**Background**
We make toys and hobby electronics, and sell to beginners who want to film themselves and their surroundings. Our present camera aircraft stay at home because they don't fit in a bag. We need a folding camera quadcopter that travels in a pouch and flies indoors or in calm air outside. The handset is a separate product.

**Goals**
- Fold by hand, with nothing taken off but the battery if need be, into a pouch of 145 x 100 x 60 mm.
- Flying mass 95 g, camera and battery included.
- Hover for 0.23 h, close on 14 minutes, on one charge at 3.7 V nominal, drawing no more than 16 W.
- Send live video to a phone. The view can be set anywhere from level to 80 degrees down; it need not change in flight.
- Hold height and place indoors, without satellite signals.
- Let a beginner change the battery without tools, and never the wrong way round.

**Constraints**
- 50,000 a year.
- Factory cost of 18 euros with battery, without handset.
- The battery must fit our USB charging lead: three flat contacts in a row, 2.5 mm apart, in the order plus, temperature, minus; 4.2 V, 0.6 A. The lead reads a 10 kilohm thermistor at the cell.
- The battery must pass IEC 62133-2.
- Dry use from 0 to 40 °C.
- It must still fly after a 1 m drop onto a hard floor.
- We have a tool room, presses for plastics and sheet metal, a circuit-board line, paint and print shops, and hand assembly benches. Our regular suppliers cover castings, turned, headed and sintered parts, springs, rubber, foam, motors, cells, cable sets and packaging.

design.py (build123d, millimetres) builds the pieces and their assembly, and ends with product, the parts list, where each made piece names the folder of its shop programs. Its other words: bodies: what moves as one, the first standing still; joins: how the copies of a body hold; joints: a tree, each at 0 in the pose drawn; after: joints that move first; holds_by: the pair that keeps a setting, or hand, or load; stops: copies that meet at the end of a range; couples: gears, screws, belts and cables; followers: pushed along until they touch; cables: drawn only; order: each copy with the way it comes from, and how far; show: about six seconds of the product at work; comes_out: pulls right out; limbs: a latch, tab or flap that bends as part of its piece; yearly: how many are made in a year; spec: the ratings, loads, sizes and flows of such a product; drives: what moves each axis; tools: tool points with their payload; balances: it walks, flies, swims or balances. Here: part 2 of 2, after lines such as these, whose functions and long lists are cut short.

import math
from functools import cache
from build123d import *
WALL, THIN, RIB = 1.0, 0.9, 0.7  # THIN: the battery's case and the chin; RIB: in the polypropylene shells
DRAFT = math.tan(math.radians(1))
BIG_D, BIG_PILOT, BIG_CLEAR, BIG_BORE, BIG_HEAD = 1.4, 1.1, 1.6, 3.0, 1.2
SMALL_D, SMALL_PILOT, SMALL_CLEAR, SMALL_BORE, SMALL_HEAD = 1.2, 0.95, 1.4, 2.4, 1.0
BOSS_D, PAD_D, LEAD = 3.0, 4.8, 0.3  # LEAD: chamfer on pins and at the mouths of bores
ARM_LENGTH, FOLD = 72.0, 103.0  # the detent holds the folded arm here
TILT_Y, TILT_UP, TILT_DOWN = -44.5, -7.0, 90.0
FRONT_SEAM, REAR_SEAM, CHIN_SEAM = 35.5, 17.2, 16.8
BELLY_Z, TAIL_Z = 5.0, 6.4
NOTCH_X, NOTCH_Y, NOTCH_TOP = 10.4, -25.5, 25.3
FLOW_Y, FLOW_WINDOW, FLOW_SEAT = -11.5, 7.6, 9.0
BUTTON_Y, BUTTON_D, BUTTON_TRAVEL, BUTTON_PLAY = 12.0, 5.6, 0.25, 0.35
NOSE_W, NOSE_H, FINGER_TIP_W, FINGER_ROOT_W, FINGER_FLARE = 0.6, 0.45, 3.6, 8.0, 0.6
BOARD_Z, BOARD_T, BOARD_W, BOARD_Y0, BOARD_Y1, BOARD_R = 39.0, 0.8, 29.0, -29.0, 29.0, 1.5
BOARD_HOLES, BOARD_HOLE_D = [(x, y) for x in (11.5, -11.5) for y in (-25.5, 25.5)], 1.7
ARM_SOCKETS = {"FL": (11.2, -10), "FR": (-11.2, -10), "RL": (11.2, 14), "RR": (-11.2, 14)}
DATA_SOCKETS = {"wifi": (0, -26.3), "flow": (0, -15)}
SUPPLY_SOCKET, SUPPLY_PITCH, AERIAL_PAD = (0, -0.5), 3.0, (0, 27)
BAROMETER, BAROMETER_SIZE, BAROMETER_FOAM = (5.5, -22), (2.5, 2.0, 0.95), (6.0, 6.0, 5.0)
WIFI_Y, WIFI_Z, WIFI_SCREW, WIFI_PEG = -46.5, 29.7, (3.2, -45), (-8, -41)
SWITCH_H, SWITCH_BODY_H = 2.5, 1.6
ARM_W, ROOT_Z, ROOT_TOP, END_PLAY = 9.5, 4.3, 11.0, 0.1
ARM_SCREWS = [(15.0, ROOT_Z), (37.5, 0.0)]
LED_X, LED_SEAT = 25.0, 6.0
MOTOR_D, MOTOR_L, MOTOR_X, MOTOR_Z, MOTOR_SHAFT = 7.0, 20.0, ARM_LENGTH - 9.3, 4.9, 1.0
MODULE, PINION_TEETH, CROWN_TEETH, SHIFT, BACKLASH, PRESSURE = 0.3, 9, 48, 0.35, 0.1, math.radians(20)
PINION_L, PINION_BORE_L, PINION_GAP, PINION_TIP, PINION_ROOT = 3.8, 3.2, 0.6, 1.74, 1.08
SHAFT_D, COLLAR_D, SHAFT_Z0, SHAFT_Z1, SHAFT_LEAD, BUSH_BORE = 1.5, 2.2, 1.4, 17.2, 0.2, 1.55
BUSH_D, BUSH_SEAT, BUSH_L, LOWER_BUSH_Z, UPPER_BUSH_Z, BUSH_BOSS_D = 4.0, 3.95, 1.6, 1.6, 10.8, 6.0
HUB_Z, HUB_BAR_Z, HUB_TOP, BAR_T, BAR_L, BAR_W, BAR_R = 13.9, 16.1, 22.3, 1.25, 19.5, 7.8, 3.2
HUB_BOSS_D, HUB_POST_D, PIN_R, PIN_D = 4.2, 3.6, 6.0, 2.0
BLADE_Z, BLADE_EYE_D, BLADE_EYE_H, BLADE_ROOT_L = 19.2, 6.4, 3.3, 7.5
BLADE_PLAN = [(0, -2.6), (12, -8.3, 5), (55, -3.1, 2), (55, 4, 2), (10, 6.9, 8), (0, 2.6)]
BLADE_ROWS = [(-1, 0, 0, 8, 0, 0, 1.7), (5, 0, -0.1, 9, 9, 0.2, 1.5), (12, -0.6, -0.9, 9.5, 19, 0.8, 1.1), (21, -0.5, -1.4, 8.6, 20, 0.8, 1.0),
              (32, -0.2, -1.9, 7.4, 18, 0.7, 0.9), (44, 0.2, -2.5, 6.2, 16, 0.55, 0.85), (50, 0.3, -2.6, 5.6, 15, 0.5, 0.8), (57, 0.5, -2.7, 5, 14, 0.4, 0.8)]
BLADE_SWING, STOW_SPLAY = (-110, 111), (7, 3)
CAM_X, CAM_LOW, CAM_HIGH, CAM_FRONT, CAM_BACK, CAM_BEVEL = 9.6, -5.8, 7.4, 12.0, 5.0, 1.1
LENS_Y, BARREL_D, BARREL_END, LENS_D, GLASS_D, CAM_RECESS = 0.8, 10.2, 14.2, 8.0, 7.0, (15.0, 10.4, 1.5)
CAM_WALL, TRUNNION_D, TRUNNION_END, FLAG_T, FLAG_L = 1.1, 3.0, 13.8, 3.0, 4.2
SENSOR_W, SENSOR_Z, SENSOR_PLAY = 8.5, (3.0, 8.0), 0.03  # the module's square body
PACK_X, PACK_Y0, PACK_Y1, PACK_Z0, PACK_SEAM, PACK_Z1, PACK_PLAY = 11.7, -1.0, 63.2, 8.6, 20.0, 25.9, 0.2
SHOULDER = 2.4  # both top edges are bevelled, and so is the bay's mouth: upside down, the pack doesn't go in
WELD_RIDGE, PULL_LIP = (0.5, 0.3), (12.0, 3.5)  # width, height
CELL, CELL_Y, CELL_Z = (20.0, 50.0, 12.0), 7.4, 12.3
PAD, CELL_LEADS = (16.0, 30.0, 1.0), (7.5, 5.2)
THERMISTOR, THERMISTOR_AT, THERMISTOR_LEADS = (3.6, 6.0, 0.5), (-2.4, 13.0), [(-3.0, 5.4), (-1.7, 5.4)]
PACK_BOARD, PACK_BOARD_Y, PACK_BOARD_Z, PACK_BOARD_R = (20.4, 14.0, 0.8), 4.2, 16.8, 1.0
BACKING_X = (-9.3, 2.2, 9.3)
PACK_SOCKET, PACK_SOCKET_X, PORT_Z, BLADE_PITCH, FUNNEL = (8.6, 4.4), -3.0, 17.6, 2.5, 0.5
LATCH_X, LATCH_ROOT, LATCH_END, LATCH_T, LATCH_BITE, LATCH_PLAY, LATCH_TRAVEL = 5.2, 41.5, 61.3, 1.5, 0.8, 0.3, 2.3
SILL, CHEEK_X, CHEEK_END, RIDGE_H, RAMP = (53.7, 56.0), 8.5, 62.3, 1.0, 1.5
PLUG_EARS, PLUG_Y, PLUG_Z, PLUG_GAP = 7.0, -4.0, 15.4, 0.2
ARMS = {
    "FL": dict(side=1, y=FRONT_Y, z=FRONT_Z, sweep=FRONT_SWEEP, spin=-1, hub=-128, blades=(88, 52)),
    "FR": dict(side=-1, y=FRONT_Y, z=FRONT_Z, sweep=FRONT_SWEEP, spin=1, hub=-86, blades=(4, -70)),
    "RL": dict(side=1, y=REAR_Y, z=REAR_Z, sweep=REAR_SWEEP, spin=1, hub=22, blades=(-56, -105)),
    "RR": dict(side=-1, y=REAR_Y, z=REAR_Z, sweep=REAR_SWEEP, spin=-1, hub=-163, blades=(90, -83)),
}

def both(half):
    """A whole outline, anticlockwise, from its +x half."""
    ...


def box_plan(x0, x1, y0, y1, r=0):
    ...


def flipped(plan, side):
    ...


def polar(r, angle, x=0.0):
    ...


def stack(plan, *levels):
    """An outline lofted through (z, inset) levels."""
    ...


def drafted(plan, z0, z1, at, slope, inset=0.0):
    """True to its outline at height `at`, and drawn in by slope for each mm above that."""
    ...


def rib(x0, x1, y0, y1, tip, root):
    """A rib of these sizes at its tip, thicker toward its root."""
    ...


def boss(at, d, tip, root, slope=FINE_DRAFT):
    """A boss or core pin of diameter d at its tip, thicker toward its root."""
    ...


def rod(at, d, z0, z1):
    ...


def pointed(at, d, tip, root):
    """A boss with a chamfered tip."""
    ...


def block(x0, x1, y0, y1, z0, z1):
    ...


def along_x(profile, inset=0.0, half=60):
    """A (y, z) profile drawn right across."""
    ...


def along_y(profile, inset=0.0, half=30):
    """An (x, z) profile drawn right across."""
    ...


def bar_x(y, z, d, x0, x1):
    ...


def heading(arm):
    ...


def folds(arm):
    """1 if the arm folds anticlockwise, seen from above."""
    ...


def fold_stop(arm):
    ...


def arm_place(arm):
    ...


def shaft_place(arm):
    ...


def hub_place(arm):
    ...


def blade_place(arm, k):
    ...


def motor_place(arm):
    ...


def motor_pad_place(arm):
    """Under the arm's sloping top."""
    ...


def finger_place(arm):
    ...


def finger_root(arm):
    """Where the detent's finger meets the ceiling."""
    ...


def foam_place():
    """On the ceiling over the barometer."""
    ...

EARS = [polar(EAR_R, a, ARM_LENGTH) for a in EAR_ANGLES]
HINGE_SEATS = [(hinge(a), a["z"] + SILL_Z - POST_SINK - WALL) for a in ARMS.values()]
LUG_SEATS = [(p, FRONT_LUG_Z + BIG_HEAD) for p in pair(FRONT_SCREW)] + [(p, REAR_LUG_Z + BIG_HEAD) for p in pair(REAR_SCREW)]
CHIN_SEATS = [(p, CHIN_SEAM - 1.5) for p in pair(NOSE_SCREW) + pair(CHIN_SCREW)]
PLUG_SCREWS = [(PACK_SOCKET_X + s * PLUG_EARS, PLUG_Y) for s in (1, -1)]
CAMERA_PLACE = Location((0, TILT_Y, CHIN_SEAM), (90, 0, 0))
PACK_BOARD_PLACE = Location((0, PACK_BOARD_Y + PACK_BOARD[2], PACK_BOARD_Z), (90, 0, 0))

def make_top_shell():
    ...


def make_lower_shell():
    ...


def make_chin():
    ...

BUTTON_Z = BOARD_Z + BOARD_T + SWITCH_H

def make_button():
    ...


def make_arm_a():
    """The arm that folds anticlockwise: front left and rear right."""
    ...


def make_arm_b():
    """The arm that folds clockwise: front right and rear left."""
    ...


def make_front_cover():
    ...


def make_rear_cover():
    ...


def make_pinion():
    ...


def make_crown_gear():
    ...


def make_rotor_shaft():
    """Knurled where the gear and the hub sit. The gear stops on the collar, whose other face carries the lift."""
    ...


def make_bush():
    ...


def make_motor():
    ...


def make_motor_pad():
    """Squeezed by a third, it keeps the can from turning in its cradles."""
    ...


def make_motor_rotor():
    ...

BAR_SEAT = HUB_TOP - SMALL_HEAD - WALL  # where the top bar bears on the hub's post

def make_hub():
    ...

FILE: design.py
def make_hub_bar():
    with BuildPart() as bar:
        with BuildSketch(Plane.XY.offset(HUB_TOP - BAR_T)):
            RectangleRounded(BAR_L, BAR_W, BAR_R)
        extrude(amount=BAR_T)
        fillet(bar.edges().group_by(Axis.Z)[-1], 0.3)
        add(boss((0, 0), SMALL_BORE + 2 * WALL, BAR_SEAT, HUB_TOP - 0.5))
        add([pointed((s * PIN_R, 0), PIN_D, HUB_BAR_Z, HUB_TOP - 0.5) for s in (1, -1)])
        with Locations((0, 0, HUB_TOP)):
            CounterBoreHole(SMALL_CLEAR / 2, SMALL_BORE / 2 + 0.1, SMALL_HEAD)
    return bar.part


def blade_arc(row, side):
    """Three points across the blade: on its upper face (1), its lower face (-1) or between them (0)."""
    x, y, z, half, pitch, camber, t = row
    rise = half * math.tan(math.radians(pitch))
    return [(x, y - half, z - rise - camber / 2 + side * 0.25), (x, y, z + camber / 2 + side * t / 2), (x, y + half, z + rise - camber / 2 + side * 0.25)]


def blade_section(row):
    over, under = blade_arc(row, 1), blade_arc(row, -1)[::-1]
    return Wire([Edge.make_spline(over), Edge.make_line(over[-1], under[0]), Edge.make_spline(under), Edge.make_line(under[-1], over[0])])


@cache
def make_blade_ccw():
    r = BLADE_EYE_D / 2
    with BuildPart() as blade:
        add(Solid.make_loft([blade_section(row) for row in BLADE_ROWS]))
        add(stack(BLADE_PLAN, (-8, 0), (8, 0)), mode=Mode.INTERSECT)
        with BuildSketch():
            Circle(r)
        extrude(amount=BLADE_EYE_H / 2, both=True)
        with BuildSketch(Plane.XY.offset(-1.2)):
            SlotCenterPoint(((BLADE_ROOT_L - 2.3) / 2, 0), (0, 0), 4.6)
        extrude(amount=2.5)
        Hole(PIN_D / 2 + 0.1)
    return blade.part


def make_blade_cw():
    with BuildPart() as blade:
        add(make_blade_ccw())
        mirror(about=Plane.XZ, mode=Mode.REPLACE)
    return blade.part


# ================================================================ camera
CAM_PLAN = box_plan(-CAM_X, CAM_X, CAM_LOW, CAM_HIGH, 1.6)


def camera_cup(depth, inset=0.0):
    """Half of the housing, from the seam to depth (negative for the back)."""
    way, slim = math.copysign(1, depth), DRAFT * abs(depth)
    if inset:
        return stack(CAM_PLAN, (-way, inset - DRAFT), (depth - way * (inset + 0.6), inset + slim), (depth - way * inset, inset + slim + 0.6))
    return stack(CAM_PLAN, (0, 0), (depth - way * CAM_BEVEL, slim), (depth, slim + CAM_BEVEL))


def half_trunnions(way):
    keep = block(-20, 20, -5, 5, *sorted((0, way * 5)))
    return [bar_x(0, 0, TRUNNION_D, s * (CAM_X - 0.5), s * TRUNNION_END) & keep for s in (1, -1)]


def camera_room(inset=CAM_WALL):
    floor = CAM_FRONT - CAM_RECESS[2]
    return camera_cup(floor, inset).fuse(boss((0, LENS_Y), LENS_D + 0.1 + 2 * (CAM_WALL - inset), BARREL_END - inset, floor - 2))


def make_camera_front():
    width, height, depth = CAM_RECESS
    with BuildPart() as front:
        add(camera_cup(CAM_FRONT))
        with BuildSketch(Plane.XY.offset(CAM_FRONT - depth)):
            with Locations((0, LENS_Y)):
                RectangleRounded(width, height - 1.2, 1)
        extrude(amount=depth, mode=Mode.SUBTRACT)
        add(boss((0, LENS_Y), BARREL_D, BARREL_END, CAM_FRONT - depth - 0.5))
        chamfer(front.edges().group_by(Axis.Z)[-1], 0.3)
        add(half_trunnions(1))
        add([camera_room(), rod((0, LENS_Y), GLASS_D, 5, 20)], mode=Mode.SUBTRACT)
        x, tip, floor = SENSOR_W / 2 + SENSOR_PLAY, SENSOR_Z[1] - 2.5, CAM_FRONT - depth - 0.5
        for s in (1, -1):  # two cheeks keep the sensor's square body, and so the horizon, level
            cheek = [(x + LEAD, tip), (x + CAM_WALL, tip), (x + CAM_WALL + 0.1, floor), (x, floor), (x, tip + 2 * LEAD)]
            add(along_y(flipped(cheek, s), half=(CAM_HIGH - CAM_LOW - CAM_WALL) / 2).translate((0, LENS_Y, 0)))
    return front.part


def make_camera_back():
    with BuildPart() as back:
        add(camera_cup(-CAM_BACK))
        add(half_trunnions(-1))
        add(camera_cup(-CAM_BACK, CAM_WALL), mode=Mode.SUBTRACT)
        for s in (1, -1):
            add(rib(s * (TRUNNION_END - 2), s * (TRUNNION_END - 0.1), 0.07 - FLAG_T / 2, FLAG_T / 2 - 0.07, -FLAG_L, 0))  # the stop, looking down
            for y in (CAM_LOW + 2.5, CAM_HIGH - 3.5):
                add(rib(s * (CAM_X - CAM_WALL - 1.6), s * (CAM_X - CAM_WALL - 0.1), y, y + 1, 1.5, 0.5 - CAM_BACK))
                add(block(s * (CAM_X - CAM_WALL - 0.5), s * (CAM_X - 0.5), y, y + 1, 1 - CAM_BACK, 0))
        add(block(-3.5, 3.5, 3, 4.4, -CAM_BACK - 1, 2 - CAM_BACK), mode=Mode.SUBTRACT)  # for the ribbon
    return back.part


def make_camera_module():
    seat = BARREL_END - CAM_WALL
    with BuildPart() as module:
        add(block(-SENSOR_W / 2, SENSOR_W / 2, -SENSOR_W / 2, SENSOR_W / 2, *SENSOR_Z))
        add(rod((0, 0), LENS_D, SENSOR_Z[1], seat))
        with BuildSketch(Plane.XZ):
            with BuildLine():
                Polyline((1.6, seat + 0.2), (2, seat + 0.2), (GLASS_D / 2 - 0.5, seat + 0.8), (GLASS_D / 2 - 0.1, seat + 0.8), (GLASS_D / 2 - 0.1, seat), (0, seat), (0, seat + 0.8))
                RadiusArc((0, seat + 0.8), (1.6, seat + 0.2), 2.5)
            make_face()
        revolve(axis=Axis.Z)
    return module.part


def make_friction_ring():
    with BuildPart() as o_ring:
        Torus(TRUNNION_D / 2 + 0.5, 0.5)
    return o_ring.part


def make_flow_module():
    """Its board lies on z = 0, the lens looks down."""
    with BuildPart() as module:
        add(block(-4.9, 4.9, -4.9, 4.9, 0, 0.8))
        add([block(-3.6, 3.6, -3.6, 3.6, -2, 0), rod((0, 0), 6.6, -4.3, -2), block(-3, 3, -3, 3, 0.8, 1.8)])
        add(Solid.make_cone(2.6, 1.1, 0.8, Plane((0, 0, -4.3))), mode=Mode.SUBTRACT)
    return module.part


def make_wifi_module():
    with BuildPart() as module:
        add(block(-10, 10, -8, 8, 0, 0.8))
        add([block(-8, 1, -6.5, 1.5, 0.8, 1.8), block(3, 8, -6, -1, 0.8, 1.8), block(-4.5, 4.5, 4, 8, 0.8, 2)])
        add([rod((x, y - WIFI_Y), BIG_CLEAR, -1, 1) for x, y in (WIFI_SCREW, WIFI_PEG)], mode=Mode.SUBTRACT)
    return module.part


PACK_PLAN = box_plan(-PACK_X, PACK_X, PACK_Y0, PACK_Y1, 1.6)
CATCH_Y, LATCH_PAD_T = SILL[0] - LATCH_PLAY, 1.2


def pack_half(z, inset=0.0):
    """From the seam to the face at z."""
    way, slim = math.copysign(1, z - PACK_SEAM), DRAFT * abs(z - PACK_SEAM)
    if inset:
        half = stack(PACK_PLAN, (PACK_SEAM - way, inset - DRAFT), (z - way * inset, inset + slim))
    else:
        half = stack(PACK_PLAN, (PACK_SEAM, 0), (z - way * 0.4, slim), (z, slim + 0.4))
    return half & along_y(both([(20, -5), (20, PACK_Z1 + PACK_X - SHOULDER - 20), (PACK_X - SHOULDER - 5, PACK_Z1 + 5)]), inset, 70)


def pack_port():
    width, height = PACK_SOCKET
    plan = box_plan(PACK_SOCKET_X - width / 2 - 0.05, PACK_SOCKET_X + width / 2 + 0.05, PACK_Y0 - 1, PACK_Y0 + 1.5)
    return drafted(plan, PORT_Z - height / 2 - 0.05, PACK_SEAM + 1, PORT_Z - height / 2, -DRAFT)


def latch():
    """A tongue in the tray's floor, with its catch, and a ribbed pad that lies flush with the tail."""
    top, step, pad = PACK_Z0 + LATCH_T, SILL[1] + 0.5, TAIL_Z + LATCH_PAD_T
    side = [(LATCH_ROOT - 5, PACK_Z0), (step, PACK_Z0), (step + 0.3, TAIL_Z), (LATCH_END, TAIL_Z), (LATCH_END, pad), (step + 1.5, pad), (step + 1.1, top),
            (LATCH_ROOT - 2, top), (LATCH_ROOT - 5, PACK_Z0 + THIN - 0.1)]
    catch = [(CATCH_Y - 3.2, PACK_Z0 + 0.2), (CATCH_Y - 0.6, PACK_Z0 - LATCH_BITE), (CATCH_Y, PACK_Z0 - LATCH_BITE), (CATCH_Y, PACK_Z0 + 0.2)]
    ridges = [rib(-4, 4, y - 0.1 - THIN, y - 0.1, TAIL_Z - RIDGE_H, TAIL_Z + 0.2) for y in (LATCH_END - 2, LATCH_END)]
    return along_x(side, half=LATCH_X).fuse(along_x(catch, half=3), *ridges)


def make_battery_tray():
    floor, inner, back, wall = PACK_Z0 + THIN, PACK_X - THIN, PACK_BOARD_Y + PACK_BOARD[2], CELL_Y - 0.2
    (ridge_w, ridge_h), rim = WELD_RIDGE, THIN / 2
    with BuildPart() as ridge:  # the energy director, drawn as moulded: it melts into the lid's rim
        add(stack(PACK_PLAN, (PACK_SEAM, rim - ridge_w / 2), (PACK_SEAM + ridge_h, rim - 0.02)))
        add(stack(PACK_PLAN, (PACK_SEAM, rim + ridge_w / 2), (PACK_SEAM + ridge_h, rim + 0.02)), mode=Mode.SUBTRACT)
    with BuildPart() as tray:
        add([pack_half(PACK_Z0), ridge.part])
        add([pack_half(PACK_Z0, THIN), pack_port()], mode=Mode.SUBTRACT)
        add([rib(-inner - 0.2, inner + 0.2, wall - THIN, wall, PACK_SEAM - 0.5, floor - 0.5)])
        add([rib(x - THIN / 2, x + THIN / 2, back + 0.15, wall - 0.4, PACK_SEAM - 0.5, floor - 0.5) for x in BACKING_X])
        add(block(-8, 8, PACK_BOARD_Y - 0.3, wall - 0.4, floor - 0.5, PACK_BOARD_Z - PACK_BOARD[1] / 2))
        for s in (1, -1):
            add(rib(s * (inner - 1.4), s * (inner + 0.2), PACK_BOARD_Y - 0.15 - THIN, PACK_BOARD_Y - 0.15, PORT_Z, floor - 0.5))
            add([rib(s * 7.4, s * (7.4 + THIN), y - 4, y + 4, CELL_Z, floor - 0.5) for y in (CELL_Y + 7, CELL_Y + CELL[1] / 2, CELL_Y + CELL[1] - 7)])
            add(rib(s * (LATCH_X + 1.1), s * CHEEK_X, SILL[1] + 0.4, CHEEK_END, TAIL_Z, PACK_Z0 + 0.2))  # beside the latch
        with BuildSketch(Plane.XY.offset(PACK_Z0 - 1)):  # frees the latch
            with Locations((0, LATCH_ROOT)):
                Rectangle(2 * LATCH_X + 2, LATCH_END - LATCH_ROOT + 0.8, align=(Align.CENTER, Align.MIN))
        extrude(amount=THIN + 1.2, mode=Mode.SUBTRACT)
        add(latch())
    return tray.part


def make_battery_lid():
    inner, rear, end, (lip_w, lip_h) = PACK_X - THIN, CELL_Y + CELL[1] + 0.2, PACK_Y1 - THIN, PULL_LIP
    with BuildPart() as inside:
        for s in (1, -1):
            for y in (PACK_BOARD_Y - 2.6, rear + 2.2):  # tabs that locate the lid in the tray
                add([rib(s * (inner - 0.1 - THIN), s * (inner - 0.1), y - 1, y + 1, PACK_SEAM - 1.5, PACK_Z1), block(s * (inner - 0.3), s * PACK_X, y - 1, y + 1, PACK_SEAM, PACK_Z1)])
            # the latch's pad lands on these ribs, 0.3 before its tongue could reach the cell
            add([rib(s * 2.5, s * (2.5 + THIN), rear + 0.9, end - 0.35, TAIL_Z + LATCH_PAD_T + LATCH_TRAVEL, PACK_Z1), block(s * 2.5, s * (2.5 + THIN), end - 0.5, PACK_Y1, PACK_SEAM, PACK_Z1)])
        add(rib(-6, 6, rear + 0.15, rear + 0.15 + THIN, CELL_Z + 3, PACK_Z1))  # behind the cell
        for y in (PACK_BOARD_Y - 1, PACK_BOARD_Y + PACK_BOARD[2] + 0.1):  # a slot for the board's top edge
            add(rib(1, 5, y, y + THIN, PACK_BOARD_Z + PACK_BOARD[1] / 2 - 1, PACK_Z1))
        add(block(1, 5, PACK_BOARD_Y - 0.5, PACK_BOARD_Y + 1.3, PACK_BOARD_Z + PACK_BOARD[1] / 2 + 0.1, PACK_Z1))
        add(pack_half(PACK_Z1, THIN / 2).fuse(block(-20, 20, -5, 70, 0, PACK_SEAM - 0.5)), mode=Mode.INTERSECT)
    with BuildPart() as lid:
        add([pack_half(PACK_Z1), rib(-lip_w / 2, lip_w / 2, PACK_Y1 - 1.1, PACK_Y1 - 0.2, PACK_Z1 + lip_h, PACK_Z1 - 0.6)])  # with a lip to pull it by
        add(pack_half(PACK_Z1, THIN), mode=Mode.SUBTRACT)
        add(inside.part)
    return lid.part


def make_cell():
    with BuildPart() as cell:
        Box(*CELL, align=(Align.CENTER, Align.MIN, Align.MIN))
        fillet(cell.edges().filter_by(Axis.Y), 1)
    return cell.part


def foam_pad(size):
    with BuildPart() as pad:
        Box(*size, align=(Align.CENTER, Align.CENTER, Align.MIN))
    return pad.part


def make_cell_pad():
    return foam_pad(PAD)


def make_thermistor():
    with BuildPart() as film:
        Box(*THERMISTOR, align=(Align.CENTER, Align.CENTER, Align.MIN))
    return film.part


def make_battery_board():
    with BuildPart() as board:
        with BuildSketch():
            RectangleRounded(*PACK_BOARD[:2], PACK_BOARD_R)
        extrude(amount=PACK_BOARD[2])
    return board.part


SOCKET_DEPTH = PACK_BOARD_Y - PACK_Y0


def make_battery_socket():
    """Plus, thermistor and minus; each slot has a funnel."""
    slot = box_plan(-0.3, 0.3, -1.4, 1.4)
    with BuildPart() as socket:
        Box(*PACK_SOCKET, SOCKET_DEPTH, align=(Align.CENTER, Align.CENTER, Align.MIN))
        with GridLocations(BLADE_PITCH, 0, 3, 1):
            add(stack(slot, (0.7, 0), (SOCKET_DEPTH - 2 * FUNNEL, 0), (SOCKET_DEPTH, -FUNNEL)), mode=Mode.SUBTRACT)
    return socket.part


def make_battery_plug():
    """Two pointed blades in a body with screw ears, which lie on z = 0."""
    face, mid = PACK_Y0 - PLUG_GAP - PLUG_Y, PORT_Z - PLUG_Z
    blade = [(-0.25, -3.3), (0.25, -3.3), (0.25, face + 3.6), (0.05, face + 4.2), (-0.05, face + 4.2), (-0.25, face + 3.6)]
    with BuildPart() as plug:
        with BuildSketch():
            SlotCenterToCenter(2 * PLUG_EARS, 3.6)
            with GridLocations(2 * PLUG_EARS, 0, 2, 1):
                Circle(BIG_CLEAR / 2, mode=Mode.SUBTRACT)
        extrude(amount=1)
        add(block(-PACK_SOCKET[0] / 2, PACK_SOCKET[0] / 2, -1.8, face, 0, 2 * mid))
        with GridLocations(2 * BLADE_PITCH, 0, 2, 1):
            add(stack(blade, (mid - 1.2, 0), (mid + 1.2, 0)))
    return plug.part


# ================================================================ flight board and what plugs into it
def make_flight_board():
    with BuildPart() as board:
        with BuildSketch():
            with Locations((0, (BOARD_Y0 + BOARD_Y1) / 2)):
                RectangleRounded(BOARD_W, BOARD_Y1 - BOARD_Y0, BOARD_R)
            with Locations(*BOARD_HOLES):
                Circle(BOARD_HOLE_D / 2, mode=Mode.SUBTRACT)
        extrude(amount=BOARD_T)
    return board.part


PH, SH = (9.9, 4.5, 6.0, 2.0), (6.0, 2.9, 4.2, 1.0)  # JST PH and SH, four ways: length, width, height, pitch
POWER = (7.0, 4.0, 6.0, SUPPLY_PITCH / 2)


def socket_body(size):
    length, width, height, pitch = size
    with BuildPart() as socket:
        Box(length, width, height, align=(Align.CENTER, Align.CENTER, Align.MAX))
        add(block(0.5 - length / 2, length / 2 - 0.5, 0.5 - width / 2, width / 2 - 0.5, -height, -1.5), mode=Mode.SUBTRACT)
        add(block(-pitch, pitch, 0, width, -height, -2), mode=Mode.SUBTRACT)
    return socket.part


def plug_body(size):
    length, width, height, pitch = size
    with BuildPart() as plug:
        add(block(0.48 - length / 2, length / 2 - 0.48, 0.5 - width / 2, width / 2 - 0.5, -height, -1.5))
        add(block(-length / 2, length / 2, -width / 2, width / 2, -height - 1.5, -height))
        add(block(0.1 - pitch, pitch - 0.1, 0, width / 2, -height, -2.2))  # the key
    return plug.part


def make_barometer():
    with BuildPart() as chip:
        Box(*BAROMETER_SIZE, align=(Align.CENTER, Align.CENTER, Align.MIN))
    return chip.part


def make_barometer_foam():
    """Pinched dry between the ceiling and the barometer, whose port breathes through its open cells."""
    return foam_pad(BAROMETER_FOAM)


def make_switch():
    with BuildPart() as switch:
        Box(4.2, 3.2, SWITCH_BODY_H, align=(Align.CENTER, Align.CENTER, Align.MIN))
        add(rod((0, 0), 2.06, 0.5, 3), mode=Mode.SUBTRACT)
    return switch.part


def make_switch_plunger():
    with BuildPart() as plunger:
        add(rod((0, 0), 2, 0.5 + BUTTON_TRAVEL, SWITCH_H))
    return plunger.part


def make_led():
    with BuildPart() as led:
        add([rod((0, 0), 3.8, 0, 1), rod((0, 0), 3, 1, 3.7), block(-1.5, 1.5, -0.25, 0.25, -2.5, 0)])
        with Locations((0, 0, 3.7)):
            Sphere(1.5, arc_size1=0, align=(Align.CENTER, Align.CENTER, Align.MIN))
    return led.part


@cache
def tapping_screw(d, length):
    """Pan head with a cross recess."""
    head, high = round(1.9 * d, 1), round(0.83 * d, 2)
    with BuildPart() as screw:
        with BuildSketch(Plane.XZ):
            Polygon((0, -length), (0.15, -length), (d / 2, 0.8 * d - length), (d / 2, 0), (head / 2, 0), (head / 2, 0.58 * high), (0.35 * head, high), (0, high), align=None)
        revolve(axis=Axis.Z)
        with BuildSketch(Plane.XY.offset(0.4 * high)):
            Rectangle(0.55 * head, 0.3)
            Rectangle(0.3, 0.55 * head)
        extrude(amount=high, mode=Mode.SUBTRACT)
    return screw.part


def upward(at, z):
    """A screw or lamp that points the other way up."""
    return Location((*at, z), (180, 0, 0))


def socket_place(name):
    if name in ARM_SOCKETS:  # all four have their keyway toward +x, and so pin 1 toward the nose
        return Location((*ARM_SOCKETS[name], BOARD_Z), (0, 0, -90))
    return Location((*DATA_SOCKETS[name], BOARD_Z))


if __name__ == "__main__":
    arms = list(ARMS.values())
    front_arms, rear_arms = arms[:2], arms[2:]
    arm_a, arm_b, front_cover, rear_cover = make_arm_a(), make_arm_b(), make_front_cover(), make_rear_cover()
    motor, motor_rotor, pinion, crown, shaft, bush = make_motor(), make_motor_rotor(), make_pinion(), make_crown_gear(), make_rotor_shaft(), make_bush()
    hub, hub_bar, blade_cw, blade_ccw, led, o_ring = make_hub(), make_hub_bar(), make_blade_cw(), make_blade_ccw(), make_led(), make_friction_ring()
    arm_socket, arm_plug, data_socket, data_plug = socket_body(PH), plug_body(PH), socket_body(SH), plug_body(SH)
    motor_pad, on_pack_board = make_motor_pad(), PACK_BOARD_PLACE * Location((0, 0, PACK_BOARD[2]))
    assembly = Compound(children=[
        Location() * make_lower_shell(),  # Lower shell-1
        Location() * make_top_shell(),  # Top shell-1
        Location() * make_chin(),  # Chin-1
        Location((0, BUTTON_Y, BUTTON_Z)) * make_button(),  # Power button-1
        *[arm_place(a) * arm_a for a in arms if folds(a) > 0],  # Arm A
        *[arm_place(a) * arm_b for a in arms if folds(a) < 0],  # Arm B
        *[arm_place(a) * front_cover for a in front_arms],  # Front arm cover
        *[arm_place(a) * rear_cover for a in rear_arms],  # Rear arm cover
        *[motor_place(a) * motor for a in arms],  # Motor
        *[motor_pad_place(a) * motor_pad for a in arms],  # Motor pad
        *[motor_place(a) * motor_rotor for a in arms],  # Motor rotor
        *[motor_place(a) * Location((0, 0, PINION_GAP)) * pinion for a in arms],  # Pinion
        *[shaft_place(a) * crown for a in arms],  # Crown gear
        *[shaft_place(a) * Location((0, 0, SHAFT_Z0)) * shaft for a in arms],  # Rotor shaft
        *[shaft_place(a) * Location((0, 0, z)) * bush for a in arms for z in (UPPER_BUSH_Z, LOWER_BUSH_Z)],  # Bush
        *[hub_place(a) * hub for a in arms],  # Hub
        *[hub_place(a) * hub_bar for a in arms],  # Hub bar
        *[blade_place(a, k) * blade_cw for a in arms if a["spin"] < 0 for k in (0, 1)],  # Blade CW
        *[blade_place(a, k) * blade_ccw for a in arms if a["spin"] > 0 for k in (0, 1)],  # Blade CCW
        *[arm_place(a) * upward((LED_X, 0), LED_SEAT + 1) * led for a in front_arms],  # Red LED
        *[arm_place(a) * upward((LED_X, 0), LED_SEAT + 1) * led for a in rear_arms],  # Blue LED
        CAMERA_PLACE * make_camera_front(),  # Camera front-1
        CAMERA_PLACE * make_camera_back(),  # Camera back-1
        CAMERA_PLACE * Location((0, LENS_Y, 0)) * make_camera_module(),  # Camera module-1
        *[Location((s * (CAM_X + NOTCH_X) / 2, TILT_Y, CHIN_SEAM), (0, 90, 0)) * o_ring for s in (1, -1)],  # Friction ring
        Location((0, FLOW_Y, FLOW_SEAT)) * make_flow_module(),  # Flow module-1
        Location((0, WIFI_Y, WIFI_Z)) * make_wifi_module(),  # Wifi module-1
        Location((0, 0, BOARD_Z)) * make_flight_board(),  # Flight board-1
        Location((*BAROMETER, BOARD_Z + BOARD_T)) * make_barometer(),  # Barometer-1
        foam_place() * make_barometer_foam(),  # Barometer foam-1
        Location((0, BUTTON_Y, BOARD_Z + BOARD_T)) * make_switch(),  # Switch-1
        Location((0, BUTTON_Y, BOARD_Z + BOARD_T)) * make_switch_plunger(),  # Switch plunger-1
        *[socket_place(name) * arm_socket for name in ARM_SOCKETS],  # Arm socket
        *[socket_place(name) * arm_plug for name in ARM_SOCKETS],  # Arm plug
        *[socket_place(name) * data_socket for name in DATA_SOCKETS],  # Data socket
        *[socket_place(name) * data_plug for name in DATA_SOCKETS],  # Data plug
        Location((*SUPPLY_SOCKET, BOARD_Z)) * socket_body(POWER),  # Supply socket-1
        Location((*SUPPLY_SOCKET, BOARD_Z)) * plug_body(POWER),  # Supply plug-1
        Location((PACK_SOCKET_X, PLUG_Y, PLUG_Z)) * make_battery_plug(),  # Battery plug-1
        Location() * make_battery_tray(),  # Battery tray-1
        Location() * make_battery_lid(),  # Battery lid-1
        Location((0, CELL_Y, CELL_Z)) * make_cell(),  # Cell-1
        Location((0, CELL_Y + CELL[1] / 2, CELL_Z + CELL[2])) * make_cell_pad(),  # Cell pad-1
        Location((*THERMISTOR_AT, CELL_Z + CELL[2])) * make_thermistor(),  # Thermistor-1
        PACK_BOARD_PLACE * make_battery_board(),  # Battery board-1
        on_pack_board * Location((PACK_SOCKET_X, PORT_Z - PACK_BOARD_Z, 0)) * make_battery_socket(),  # Battery socket-1
        *[upward(at, z) * tapping_screw(BIG_D, 5) for at, z in HINGE_SEATS + LUG_SEATS + CHIN_SEATS],  # Shell screw
        *[upward(at, BOARD_Z) * tapping_screw(BIG_D, 4) for at in BOARD_HOLES],  # Board screw
        *[Location((*at, PLUG_Z + 1)) * tapping_screw(BIG_D, 4) for at in PLUG_SCREWS],  # Board screw
        Location((*WIFI_SCREW, WIFI_Z + 0.8)) * tapping_screw(BIG_D, 4),  # Board screw-7
        *[arm_place(a) * upward(at, SMALL_HEAD) * tapping_screw(SMALL_D, 6) for a in arms for at in EARS],  # Pod screw
        *[arm_place(a) * upward((x, 0), z + SMALL_HEAD) * tapping_screw(SMALL_D, 4) for a in arms for x, z in ARM_SCREWS],  # Arm screw
        *[hub_place(a) * Location((0, 0, HUB_TOP - SMALL_HEAD)) * tapping_screw(SMALL_D, 3.5) for a in arms],  # Hub screw
    ])


# ================================================================ the product
UP, DOWN = [0, 0, 1], [0, 0, -1]
BLACK = "#19191c plastic"
RATIO = CROWN_TEETH / PINION_TEETH


def spot(place, x=0.0, y=0.0, z=0.0):
    return [round(v, 3) for v in (place * Location((x, y, z))).position]

def way(place, x, y, z):
    return [round(b - a, 5) for a, b in zip(place.position, (place * Location((x, y, z))).position)]


def moulded(name, material="ABS", finish=BLACK):
    return {name: {"folder": name.lower().replace(" ", "_"), "material": material, "finish": finish}}


def unit(name, grams, finish, material):
    return {"bought": name, "grams": grams, "finish": finish, "material": material}


def lead(d, colour, *points):
    """A cable through (body, place) points, running smoothly from each to the next."""
    places = [Vector(*p) for body, p in points]
    ways = [((b - p).normalized() if b != p else Vector()) + ((p - a).normalized() if a != p else Vector())
            for a, p, b in zip(places[:1] + places, places, places[1:] + places[-1:])]
    for end, inner in ((0, 1), (-1, -2)):  # the first and last stretch are plain arcs
        ways[end] = ways[end] * 2 * ways[end].dot(ways[inner]) - ways[inner]
    return {"d": d, "finish": f"{colour} plastic", "through": [[body, list(p), [round(v, 3) for v in w.normalized()]] for (body, p), w in zip(points, ways)]}


def arm_leads(name):
    """Two motor wires and two lamp wires: along the arm, round its eye, and with a slack loop up into the plug."""
    arm, body = ARMS[name], f"arm {name}"
    place, fold, side, (sx, sy) = arm_place(arm), folds(arm), arm["side"], ARM_SOCKETS[name]
    colours = ("red", "blue") if arm["spin"] < 0 else ("white", "black")
    leads = []
    for k, colour in enumerate((*colours, "brown", "black")):
        z, low, pin = 6.9 + 0.8 * k, 6 + 0.75 * k, sy + PH[3] * (k - 1.5)
        if k < 2:
            start = [(MOTOR_X - MOTOR_L, 1.6, MOTOR_Z + k - 0.5), (38, 2.5, MOTOR_Z + k), (28, 2.7, z)]
        else:
            start = [(LED_X + 2.4 * (k - 2.5), 0.25, z - 0.1), (20, 2.4, z)]
        inside = [(body, spot(place, x, fold * y, h)) for x, y, h in (*start, (15, 2.65, z), (7, 2.65, low), (3.2, 3.4, low))]
        level = arm["z"] + low
        if arm["y"] < 0:
            run = [(20.5, -10, level), (14.5 - 0.3 * k, -2.5, level - 2), (sx * side, -2.3, 28.2 - 0.8 * (3 - k)), (sx * side, pin + 2, 28 - 0.8 * (3 - k))]
        else:
            run = [(19.5, 35.2, level + 0.5), (14.8, 31 + 0.3 * k, level + 5), (14.2, 26 + 0.8 * k, 24), (13.2, 23.5, 26.6 + 0.6 * k), (sx * side, pin + 2.6, 27 + 0.6 * k)]  # behind the fence
        end = [("frame", [round(side * x, 2), round(y, 2), round(h, 2)]) for x, y, h in (*run, (sx * side, pin, BOARD_Z - PH[2] - 1.5))]
        leads.append(lead(0.7, colour, *inside, *end))
    return leads


def on_frame(*points):
    return [("frame", [round(v, 2) for v in p]) for p in points]


def service_loop(x0, x1, y, z, r, start, turns):
    """A coil that lies across the fuselage from x0 to x1. It starts at this angle from the tail toward the top; positive turns go on that way."""
    steps = round(8 * abs(turns))
    return [(x0 + (x1 - x0) * k / steps, *Vector(y, z) + Vector(polar(r, start + 360 * turns * k / steps)))[:3] for k in range(steps + 1)]


bodies, joins, joints, stops, couples, limbs, followers, drives, groups, arm_steps, cables = {"frame": []}, [], [], [], [], [], [], [], [], [], []
stowed = {}
for i, (name, arm) in enumerate(ARMS.items()):
    n, place, fold, front = i + 1, arm_place(arm), folds(arm), arm["y"] < 0
    beam = f"Arm {'A' if fold > 0 else 'B'}-{1 if front else 2}"
    cover, lamp = (f"Front arm cover-{n}", f"Red LED-{n}") if front else (f"Rear arm cover-{n - 2}", f"Blue LED-{n - 2}")
    blades = [f"Blade {'CCW' if arm['spin'] > 0 else 'CW'}-{k + (1 if front else 3)}" for k in (0, 1)]
    screws = [f"Pod screw-{4 * i + k}" for k in (1, 2, 3, 4)] + [f"Arm screw-{2 * i + k}" for k in (1, 2)]
    upper_bush, lower_bush, gear, pin, shaft_n = f"Bush-{2 * n - 1}", f"Bush-{2 * n}", f"Crown gear-{n}", f"Pinion-{n}", f"Rotor shaft-{n}"
    pad = f"Motor pad-{n}"
    bodies[f"arm {name}"] = [beam, cover, lamp, f"Motor-{n}", pad, upper_bush, lower_bush, *screws]
    bodies[f"motor {name}"] = [f"Motor rotor-{n}", pin]
    bodies[f"rotor {name}"] = [shaft_n, gear, f"Hub-{n}", f"Hub bar-{n}", f"Hub screw-{n}"]
    # each bush also lies between a shoulder and the rotor; pinion, gear and hub sit on knurls; the pad is self-adhesive
    joins += [[upper_bush, beam, "press"], [lower_bush, cover, "press"], [lamp, cover, "glue"], [pad, beam, "glue"],
              [pin, f"Motor rotor-{n}", "press"], [gear, shaft_n, "press"], [f"Hub-{n}", shaft_n, "press"], [f"Arm socket-{n}", "Flight board-1", "solder"],
              [f"Arm plug-{n}", f"Arm socket-{n}", "press"]]  # held by the plug's friction lock and pulled out by hand
    # for folding, the hub stands across the arm and both blades lie back along it, splayed a little from the body
    splay = STOW_SPLAY if fold > 0 else [-angle for angle in reversed(STOW_SPLAY)]
    own = {f"rotor {name}": (heading(arm) + 90 - arm["hub"] + 180) % 360 - 180,
           f"blade {name}1": 90 + splay[0] - arm["blades"][0], f"blade {name}2": -90 + splay[1] - arm["blades"][1]}
    stowed[name] = own
    clear = {f"rotor {name}": (heading(arm) - (0 if front else 30) * fold - arm["hub"] + 180) % 360 - 180,  # blades swung away from the fuselage
             f"blade {name}1": -80 * fold - arm["blades"][0], f"blade {name}2": 80 * fold - arm["blades"][1]}
    joints += [
        {"name": f"fold {name}", "type": "hinge", "on": "frame", "moves": f"arm {name}", "at": spot(place, 0, 0, ROOT_Z + 3), "axis": [0, 0, fold],
         "range": [0, fold_stop(arm)], "after": clear, "holds_by": [f"detent {name}", beam]},
        {"name": f"rotor {name}", "type": "hinge", "on": f"arm {name}", "moves": f"rotor {name}", "at": spot(place, ARM_LENGTH, 0, UPPER_BUSH_Z + 1), "axis": UP},
        {"name": f"motor {name}", "type": "hinge", "on": f"arm {name}", "moves": f"motor {name}", "at": spot(place, MOTOR_X - 2, 0, MOTOR_Z), "axis": way(place, 1, 0, 0)}]
    for k, blade in enumerate(blades):
        bodies[f"blade {name}{k + 1}"] = [blade]
        joints.append({"name": f"blade {name}{k + 1}", "type": "hinge", "on": f"rotor {name}", "moves": f"blade {name}{k + 1}", "at": spot(blade_place(arm, k)), "axis": UP,
                       "range": sorted(arm["spin"] * end - arm["blades"][k] for end in BLADE_SWING), "after": {f"blade {name}{2 - k}": -arm["blades"][1 - k]}, "holds_by": "load"})
    stops += [{"joint": f"fold {name}", "at": 0, "between": [beam, "Lower shell-1"]},
              {"joint": f"fold {name}", "at": fold_stop(arm), "between": [cover, "Top shell-1" if front else "Chin-1"]}]
    couples.append({"follows": f"motor {name}", "drive": f"rotor {name}", "ratio": RATIO, "between": [pin, gear]})
    drives.append({"joint": f"rotor {name}", "by": [f"Motor-{n}", f"Motor rotor-{n}"], "rated": 0.003, "peak": 0.005, "speed": 42000})
    fx, fy, ceiling = finger_root(arm)
    root, (x0, x1) = ceiling - FINGER_FLARE - 0.3, sorted(fx + arm["side"] * reach for reach in (2.2, -2.3 if front else -3))
    limbs.append({"name": f"detent {name}", "of": "Top shell-1", "box": [[x0, fy - 4.6, arm["z"] + ROOT_Z - 1], [x1, fy + 4.6, root]], "at": [fx, fy, root],
                  "axis": way(finger_place(arm), 0, -1, 0), "range": [0, 4.2 if front else 2.8]})
    followers.append({"joint": f"detent {name}", "between": [f"detent {name}", beam], "toward": -1})
    groups += [
        {"group": f"gear {name}", "steps": [{"put": [shaft_n]}, {"put": [gear], "from": DOWN, "travel": 12}]},
        {"group": f"motor {name}", "steps": [{"put": [f"Motor-{n}", f"Motor rotor-{n}"]}, {"put": [pin], "from": way(place, 1, 0, 0), "travel": 8}]},
        {"group": f"cover {name}", "steps": [{"put": [cover]}, {"put": [lower_bush, lamp], "from": UP, "travel": 12}]},
        {"group": f"propeller {name}", "steps": [{"put": [f"Hub bar-{n}"]}, {"put": blades, "from": DOWN, "travel": 12}, {"put": [f"Hub-{n}"], "from": DOWN, "travel": 12},
                                                 {"put": [f"Hub screw-{n}"], "from": UP, "travel": 10}]},
        # the propeller is pressed on while the pod is open, with the shaft's end on an anvil and no pinion under the gear
        {"group": f"arm {name}", "steps": [{"put": [beam]}, {"put": [upper_bush, pad], "from": DOWN, "travel": 16}, {"put": [f"@gear {name}"], "from": DOWN, "travel": 22},
                                           {"put": [f"@propeller {name}"], "from": UP, "travel": 15}, {"put": [f"@motor {name}"], "from": DOWN, "travel": 14},
                                           {"put": [f"@cover {name}"], "from": DOWN, "travel": 14}, {"put": screws, "from": DOWN, "travel": 40}]}]
    arm_steps += [{"put": [f"@arm {name}"], "from": DOWN, "travel": 60}, {"put": [f"Arm plug-{n}"], "from": DOWN, "travel": 40}]
    cables += arm_leads(name)
for joint in joints:  # the rear arms fold first, under the front ones
    if joint["name"] in ("fold FL", "fold FR"):
        rear = "R" + joint["name"][-1]
        joint["after"] |= {**stowed[rear], f"fold {rear}": FOLD}

# The three leads from the lower shell to the flight board each have a service loop: they are plugged in with the shells 45 apart
DATA_PLUG_Z, WIFI_TOP, BOARD_BACK = BOARD_Z - SH[2] - 1.5, WIFI_Z + 0.8, PACK_BOARD_Y + PACK_BOARD[2]
for k, colour in enumerate(("red", "black", "white", "yellow")):
    x, (_, wifi_y), (_, flow_y) = SH[3] * (k - 1.5), DATA_SOCKETS["wifi"], DATA_SOCKETS["flow"]
    cables += [lead(0.6, colour, *on_frame((x, wifi_y, DATA_PLUG_Z), (x, wifi_y - 0.9, 31.2), (x, wifi_y - 3, 30.4), (x, -37, 33), *service_loop(x, x + 7, -47.5, 37, 3.8, -90, -1.75), (x + 7, -43.7, WIFI_TOP))),
               lead(0.6, colour, *on_frame((x, flow_y, DATA_PLUG_Z), (x, flow_y - 2, 30), *service_loop(x, x + 5, -15.8, 22, 7.5, 135, 1.125), (x + 3, -21, 15.5),
                                           (x + 0.5, FLOW_Y - 4.7, 12.6), (x, FLOW_Y - 4, FLOW_SEAT + 0.8)))]
for s, colour in zip((-1, 1), ("red", "black")):
    tail, x, y = PACK_SOCKET_X + s * BLADE_PITCH, SUPPLY_SOCKET[0] + s * SUPPLY_PITCH / 2, SUPPLY_SOCKET[1]
    cables += [lead(1.3, colour, *on_frame((tail, PLUG_Y - 3.3, PORT_Z), *service_loop(0.7 * s - 7, 0.7 * s - 3.5, -17, 23, 5, -90, -1.5),
                                           (x - 1.5, -9, 27.1), (x - 0.5, y - 4.5, 27), (x - 0.1, y - 1.3, 28.3), (x, y, BOARD_Z - POWER[2] - 1.5))),
               lead(1.0, colour, *[("battery", [s * CELL_LEADS[0], y, PACK_BOARD_Z + CELL_LEADS[1]]) for y in (CELL_Y, BOARD_BACK)])]
for (x, z), s in zip(THERMISTOR_LEADS, (-1, 1)):
    film = [THERMISTOR_AT[0] + s * 0.9, THERMISTOR_AT[1] - THERMISTOR[1] / 2, CELL_Z + CELL[2] + THERMISTOR[2] / 2]
    cables.append(lead(0.3, "black", ("battery", film), ("battery", [x, CELL_Y - 0.3, film[2]]), ("battery", [x, BOARD_BACK, PACK_BOARD_Z + z])))
RIBBON = [(-33, 19.3), (-30.3, 21.2), (-33, 23), (-35.7, 23.6), (-36.5, NOTCH_TOP), (-36.5, WIFI_TOP - 1.2), (-37.1, WIFI_TOP + 0.2), (WIFI_Y + 8, WIFI_TOP + 0.7)]
cables += [*[lead(0.3, "orange", *[("camera", spot(CAMERA_PLACE, x, 3.7, z)) for z in (SENSOR_Z[0], -CAM_BACK)], *on_frame(*[(x, y, z) for y, z in RIBBON])) for x in (2.8, -2.8)],
           lead(0.8, "white", *on_frame((*AERIAL_PAD, BOARD_Z + BOARD_T), (3, AERIAL_PAD[1] + 4, 43.5), (4, 55, 44.5))),
           lead(0.8, "grey", *on_frame((-9, -53, WIFI_TOP), (-9, -50, 37), (-9, -32, 41)))]

LATCH_STOP = round(math.degrees(math.atan(LATCH_TRAVEL / (LATCH_END - LATCH_ROOT))), 1)
MOTOR = "coreless brushed motor 7 x 20, 3.7 V 6 W, 1 mm shaft with knurled end"
SWITCH = "tactile switch 4.2 x 3.2 x 2.5, 1.6 N, 12 V 50 mA"
product = {
    "name": "Folding camera quadcopter",
    "yearly": 50000,
    "pieces": {
        # the shells are polypropylene, for its low weight and its springy detents; nothing is glued to them
        **moulded("Top shell", "PP"), **moulded("Lower shell", "PP"), **moulded("Chin"), **moulded("Power button"), **moulded("Arm A"), **moulded("Arm B"),
        **moulded("Front arm cover"), **moulded("Rear arm cover"), **moulded("Hub"), **moulded("Hub bar"), **moulded("Blade CW", "PP"), **moulded("Blade CCW", "PP"),
        **moulded("Camera front"), **moulded("Camera back"), **moulded("Battery tray"), **moulded("Battery lid"),
        **moulded("Pinion", "PA6", "#e8b060 plastic"), **moulded("Crown gear", "acetal (POM)", "white plastic"),
        "Rotor shaft": {"folder": "rotor_shaft", "material": "stainless steel 304", "finish": "stainless steel"},
        "Bush": {"folder": "bush", "material": "sintered bronze", "finish": "bronze"},
        "Cell pad": {"folder": "cell_pad", "material": "foam", "finish": "dark grey foam"},
        "Motor pad": {"folder": "motor_pad", "material": "foam", "finish": "dark grey foam"},
        "Barometer foam": {"folder": "barometer_foam", "material": "foam", "finish": "dark grey foam"},
        "Flight board": {"folder": "flight_board", "material": "FR4", "finish": "green plastic"},
        "Battery board": {"folder": "battery_board", "material": "FR4", "finish": "green plastic"},
        "Motor": unit(MOTOR, 3.2, "nickel", "steel"),
        "Motor rotor": unit(MOTOR, 0.13, "steel", "steel"),
        "Red LED": unit("LED lamp 3 mm red, 2 V 20 mA, leads cropped", 0.1, "#ff2030 plastic", "epoxy"),
        "Blue LED": unit("LED lamp 3 mm blue, 3 V 20 mA, leads cropped", 0.1, "#2040ff plastic", "epoxy"),
        "Camera module": unit("camera module 2 MP with 105 degree lens and ribbon, 3.3 V 0.2 W", 0.8, "#30343c plastic", "plastic"),
        "Wifi module": unit("Wi-Fi video module 2.4 GHz, 3.7 V 0.7 W", 1.4, "#1c4c94 plastic", "FR4"),
        "Flow module": unit("optical flow sensor module, 3.7 V 0.05 W", 0.5, "#26282c plastic", "plastic"),
        "Barometer": unit("pressure sensor BMP280, 3 V", 0.01, "steel", "steel"),
        "Friction ring": {"bought": "ORING 3x1"},
        "Switch": unit(SWITCH, 0.05, "steel", "plastic"),
        "Switch plunger": unit(SWITCH, 0.01, "black plastic", "plastic"),
        "Arm socket": unit("JST PH socket B4B-PH-K, 2 A", 0.2, "white plastic", "PA6"),
        "Arm plug": unit("JST PH plug PHR-4, 2 A", 0.15, "white plastic", "PA6"),
        "Data socket": unit("JST SH socket BM04B-SRSS, 1 A", 0.08, "white plastic", "PA6"),
        "Data plug": unit("JST SH plug SHR-04V, 1 A", 0.05, "white plastic", "PA6"),
        "Supply socket": unit("keyed two-pin power socket, upright, 3 mm pitch, 9 A", 0.25, "white plastic", "PA6"),
        "Supply plug": unit("keyed two-pin power plug, 3 mm pitch, 9 A", 0.25, "white plastic", "PA6"),
        "Battery plug": unit("two-blade battery plug with screw ears, 10 A", 0.4, "black plastic", "PA6"),
        "Battery socket": unit("three-blade battery socket with 0.5 mm lead-ins, 10 A", 0.35, "black plastic", "PA6"),
        "Cell": unit("high-rate lithium polymer cell 122050, 3.7 V 1000 mAh, 10C continuous, 35 milliohm", 22, "aluminium", "lithium polymer"),
        "Thermistor": unit("thin film NTC thermistor 10 k, leads cropped", 0.02, "#c88a30 plastic", "plastic"),
        "Shell screw": {"bought": "TAPPING 1.4x5"},
        "Board screw": {"bought": "TAPPING 1.4x4"},
        "Pod screw": {"bought": "TAPPING 1.2x6"},
        "Arm screw": {"bought": "TAPPING 1.2x4"},
        "Hub screw": {"bought": "TAPPING 1.2x3.5"},
    },
    "bodies": {
        **bodies,
        "camera": ["Camera front-1", "Camera back-1", "Camera module-1"],
        "button": ["Power button-1", "Switch plunger-1"],
        "battery": ["Battery tray-1", "Battery lid-1", "Cell-1", "Cell pad-1", "Thermistor-1", "Battery board-1", "Battery socket-1"],
    },
    "joins": joins + [
        ["Camera front-1", "Camera back-1", "glue"], ["Camera module-1", "Camera front-1", "glue"], ["Flow module-1", "Chin-1", "glue"],
        ["Thermistor-1", "Cell-1", "glue"],  # by adhesive tape, which is not drawn
        ["Cell pad-1", "Cell-1", "glue"],  # self-adhesive foam
        ["Battery lid-1", "Battery tray-1", "weld"],  # ultrasonic, on the tray's ridge
        ["Switch-1", "Flight board-1", "solder"], ["Barometer-1", "Flight board-1", "solder"],
        ["Battery socket-1", "Battery board-1", "solder"], ["Supply socket-1", "Flight board-1", "solder"],
        *[[f"Data socket-{n}", "Flight board-1", "solder"] for n in (1, 2)],
        *[[f"Data plug-{n}", f"Data socket-{n}", "press"] for n in (1, 2)], ["Supply plug-1", "Supply socket-1", "press"],  # held by the plug's friction lock and pulled out by hand
    ],
    "joints": joints + [
        {"name": "tilt", "type": "hinge", "on": "frame", "moves": "camera", "at": [0, TILT_Y, CHIN_SEAM], "axis": [1, 0, 0], "range": [TILT_UP, TILT_DOWN],
         "holds_by": ["Friction ring-1", "Camera front-1"]},
        {"name": "power", "type": "slide", "on": "frame", "moves": "button", "at": [0, BUTTON_Y, BUTTON_Z], "axis": DOWN, "range": [0, BUTTON_TRAVEL],
         "holds_by": ["Switch-1", "Switch plunger-1"]},
        {"name": "battery", "type": "slide", "on": "frame", "moves": "battery", "at": [0, 30, PORT_Z], "axis": [0, 1, 0], "range": [0, 66], "comes_out": True,
         "after": {"latch": LATCH_STOP - 0.2}, "holds_by": ["Battery tray-1", "Lower shell-1"]},
    ],
    "stops": stops + [{"joint": "tilt", "at": TILT_UP, "between": ["Camera front-1", "Lower shell-1"]},
                      {"joint": "tilt", "at": TILT_DOWN, "between": ["Camera back-1", "Lower shell-1"]},
                      {"joint": "latch", "at": LATCH_STOP, "between": ["latch", "Battery lid-1"]},
                      {"joint": "battery", "at": 0, "between": ["Battery tray-1", "Lower shell-1"]}],
    "couples": couples,
    "limbs": limbs + [{"name": "latch", "of": "Battery tray-1", "box": [[-LATCH_X - 0.4, LATCH_ROOT, TAIL_Z - RIDGE_H - 0.5], [LATCH_X + 0.4, LATCH_END + 0.3, PACK_Z0 + LATCH_T + 0.2]],
                       "at": [0, LATCH_ROOT, PACK_Z0 + LATCH_T / 2], "axis": [1, 0, 0], "range": [0, LATCH_STOP]}],
    "followers": followers,
    "drives": drives,
    # it carries nothing but its own camera
    "tools": [{"on": "Camera front-1", "at": spot(CAMERA_PLACE, 0, LENS_Y, BARREL_END), "payload_kg": 0}],
    "balances": True,
    # Rails: VBAT, 3.7 V from the cell through its protection board, the blade plug and the 9 A plug J7: 3.4 A in hover (the motors take 1 A each
    #        at 75% duty), which gives 15 minutes on 850 mAh, and 7 A at full throttle, where it sags to 3.35 V and each rotor lifts 37 g;
    #        VSW, VBAT behind the power latch, 0.4 A for the lamps and both modules; 3.0 V from the regulator, 0.05 A for the chips.
    #        Out of the aircraft, the USB charging lead that comes with it (4.2 V 0.6 A, its regulator in the USB plug) fits the pack's socket,
    #        and reads the cell's thermistor at the middle contact. Like the handset, it is a product of its own.
    # Motors FL, FR, RL, RR: low-side MOSFETs Q1 to Q4 (over 10 A), 2 A sockets J1 to J4, pins 1 and 2, 1.7 A at full throttle. No brakes or encoders.
    #        The processor reads each motor's current at a shunt, R31 to R34, in the on-time, holds it under 2 A by the duty, and shuts all four after 0.2 s at that limit.
    # Lamps: Q5, the same sockets, pins 3 and 4. Wi-Fi module: J5, serial port; the camera hangs on its ribbon. Flow sensor: J6, I2C.
    # Inertial unit, barometer and radio sit on the flight board. Stop: at the handset's key or the power button the processor shuts Q1 to Q4.
    "cables": cables,
    "order": groups + [
        {"group": "board", "steps": [{"put": ["Flight board-1"]}, {"put": ["Switch-1", "Switch plunger-1", "Barometer-1"], "from": UP, "travel": 8},
                                     {"put": [*[f"Arm socket-{n}" for n in (1, 2, 3, 4)], "Data socket-1", "Data socket-2", "Supply socket-1"], "from": DOWN, "travel": 10}]},
        {"group": "camera", "steps": [{"put": ["Camera front-1"]}, {"put": ["Camera module-1"], "from": [0, 1, 0], "travel": 18},
                                      {"put": ["Camera back-1"], "from": [0, 1, 0], "travel": 10},
                                      {"put": ["Friction ring-1"], "from": [1, 0, 0], "travel": 8}, {"put": ["Friction ring-2"], "from": [-1, 0, 0], "travel": 8}]},
        {"group": "chin", "steps": [{"put": ["Chin-1"]}, {"put": ["Flow module-1"], "from": UP, "travel": 15}]},
        {"group": "lower", "steps": [{"put": ["Lower shell-1"]}, {"put": ["Wifi module-1", "Battery plug-1"], "from": UP, "travel": 30},
                                     {"put": ["Board screw-5", "Board screw-6", "Board screw-7"], "from": UP, "travel": 30},
                                     {"put": ["@camera"], "from": DOWN, "travel": 30}, {"put": ["@chin"], "from": DOWN, "travel": 25},
                                     {"put": [f"Shell screw-{n}" for n in range(9, 13)], "from": DOWN, "travel": 25}]},
        {"group": "pack board", "steps": [{"put": ["Battery board-1"]}, {"put": ["Battery socket-1"], "from": [0, -1, 0], "travel": 8}]},
        {"group": "battery", "steps": [{"put": ["Battery tray-1"]}, {"put": ["Cell-1"], "from": UP, "travel": 18}, {"put": ["@pack board"], "from": UP, "travel": 18},
                                       {"put": ["Cell pad-1", "Thermistor-1"], "from": UP, "travel": 8}, {"put": ["Battery lid-1"], "from": UP, "travel": 20}]},
        {"put": ["Top shell-1"]},
        {"put": ["Power button-1", "Barometer foam-1"], "from": DOWN, "travel": 45},
        {"put": ["@board"], "from": DOWN, "travel": 40},
        {"put": [f"Board screw-{n}" for n in (1, 2, 3, 4)], "from": DOWN, "travel": 40},
        *arm_steps,
        {"put": ["Data plug-1", "Data plug-2", "Supply plug-1"], "from": DOWN, "travel": 40},  # on their service loops, while the lower shell waits 45 below
        {"put": ["@lower"], "from": DOWN, "travel": 45},
        {"put": [f"Shell screw-{n}" for n in range(1, 9)], "from": DOWN, "travel": 45},
        {"put": ["@battery"], "from": [0, 1, 0], "travel": 70},
    ],
    "show": [
        {"move": {"power": BUTTON_TRAVEL}, "seconds": 0.3},
        {"move": {"power": 0}, "light": True, "seconds": 0.3},
        {"move": {f"blade {name}{k + 1}": -arm["blades"][k] for name, arm in ARMS.items() for k in (0, 1)}, "seconds": 0.8},
        {"move": {"tilt": 70, **{f"rotor {name}": 1080 * arm["spin"] for name, arm in ARMS.items()}}, "seconds": 2.5, "steady": True},
        {"move": {"tilt": 0, **{j: v + (1080 * ARMS[name]["spin"] if j.startswith("rotor") else 0) for name in ARMS for j, v in stowed[name].items()}}, "seconds": 0.9},
        {"move": {"fold RL": FOLD, "fold RR": FOLD}, "seconds": 0.9},
        {"move": {"fold FL": FOLD, "fold FR": FOLD}, "seconds": 0.9},
    ],
    "spec": {"grams": 95, "size": [None, None, 51], "volts": 3.7, "watts": 16, "run_hours": 0.23},
}
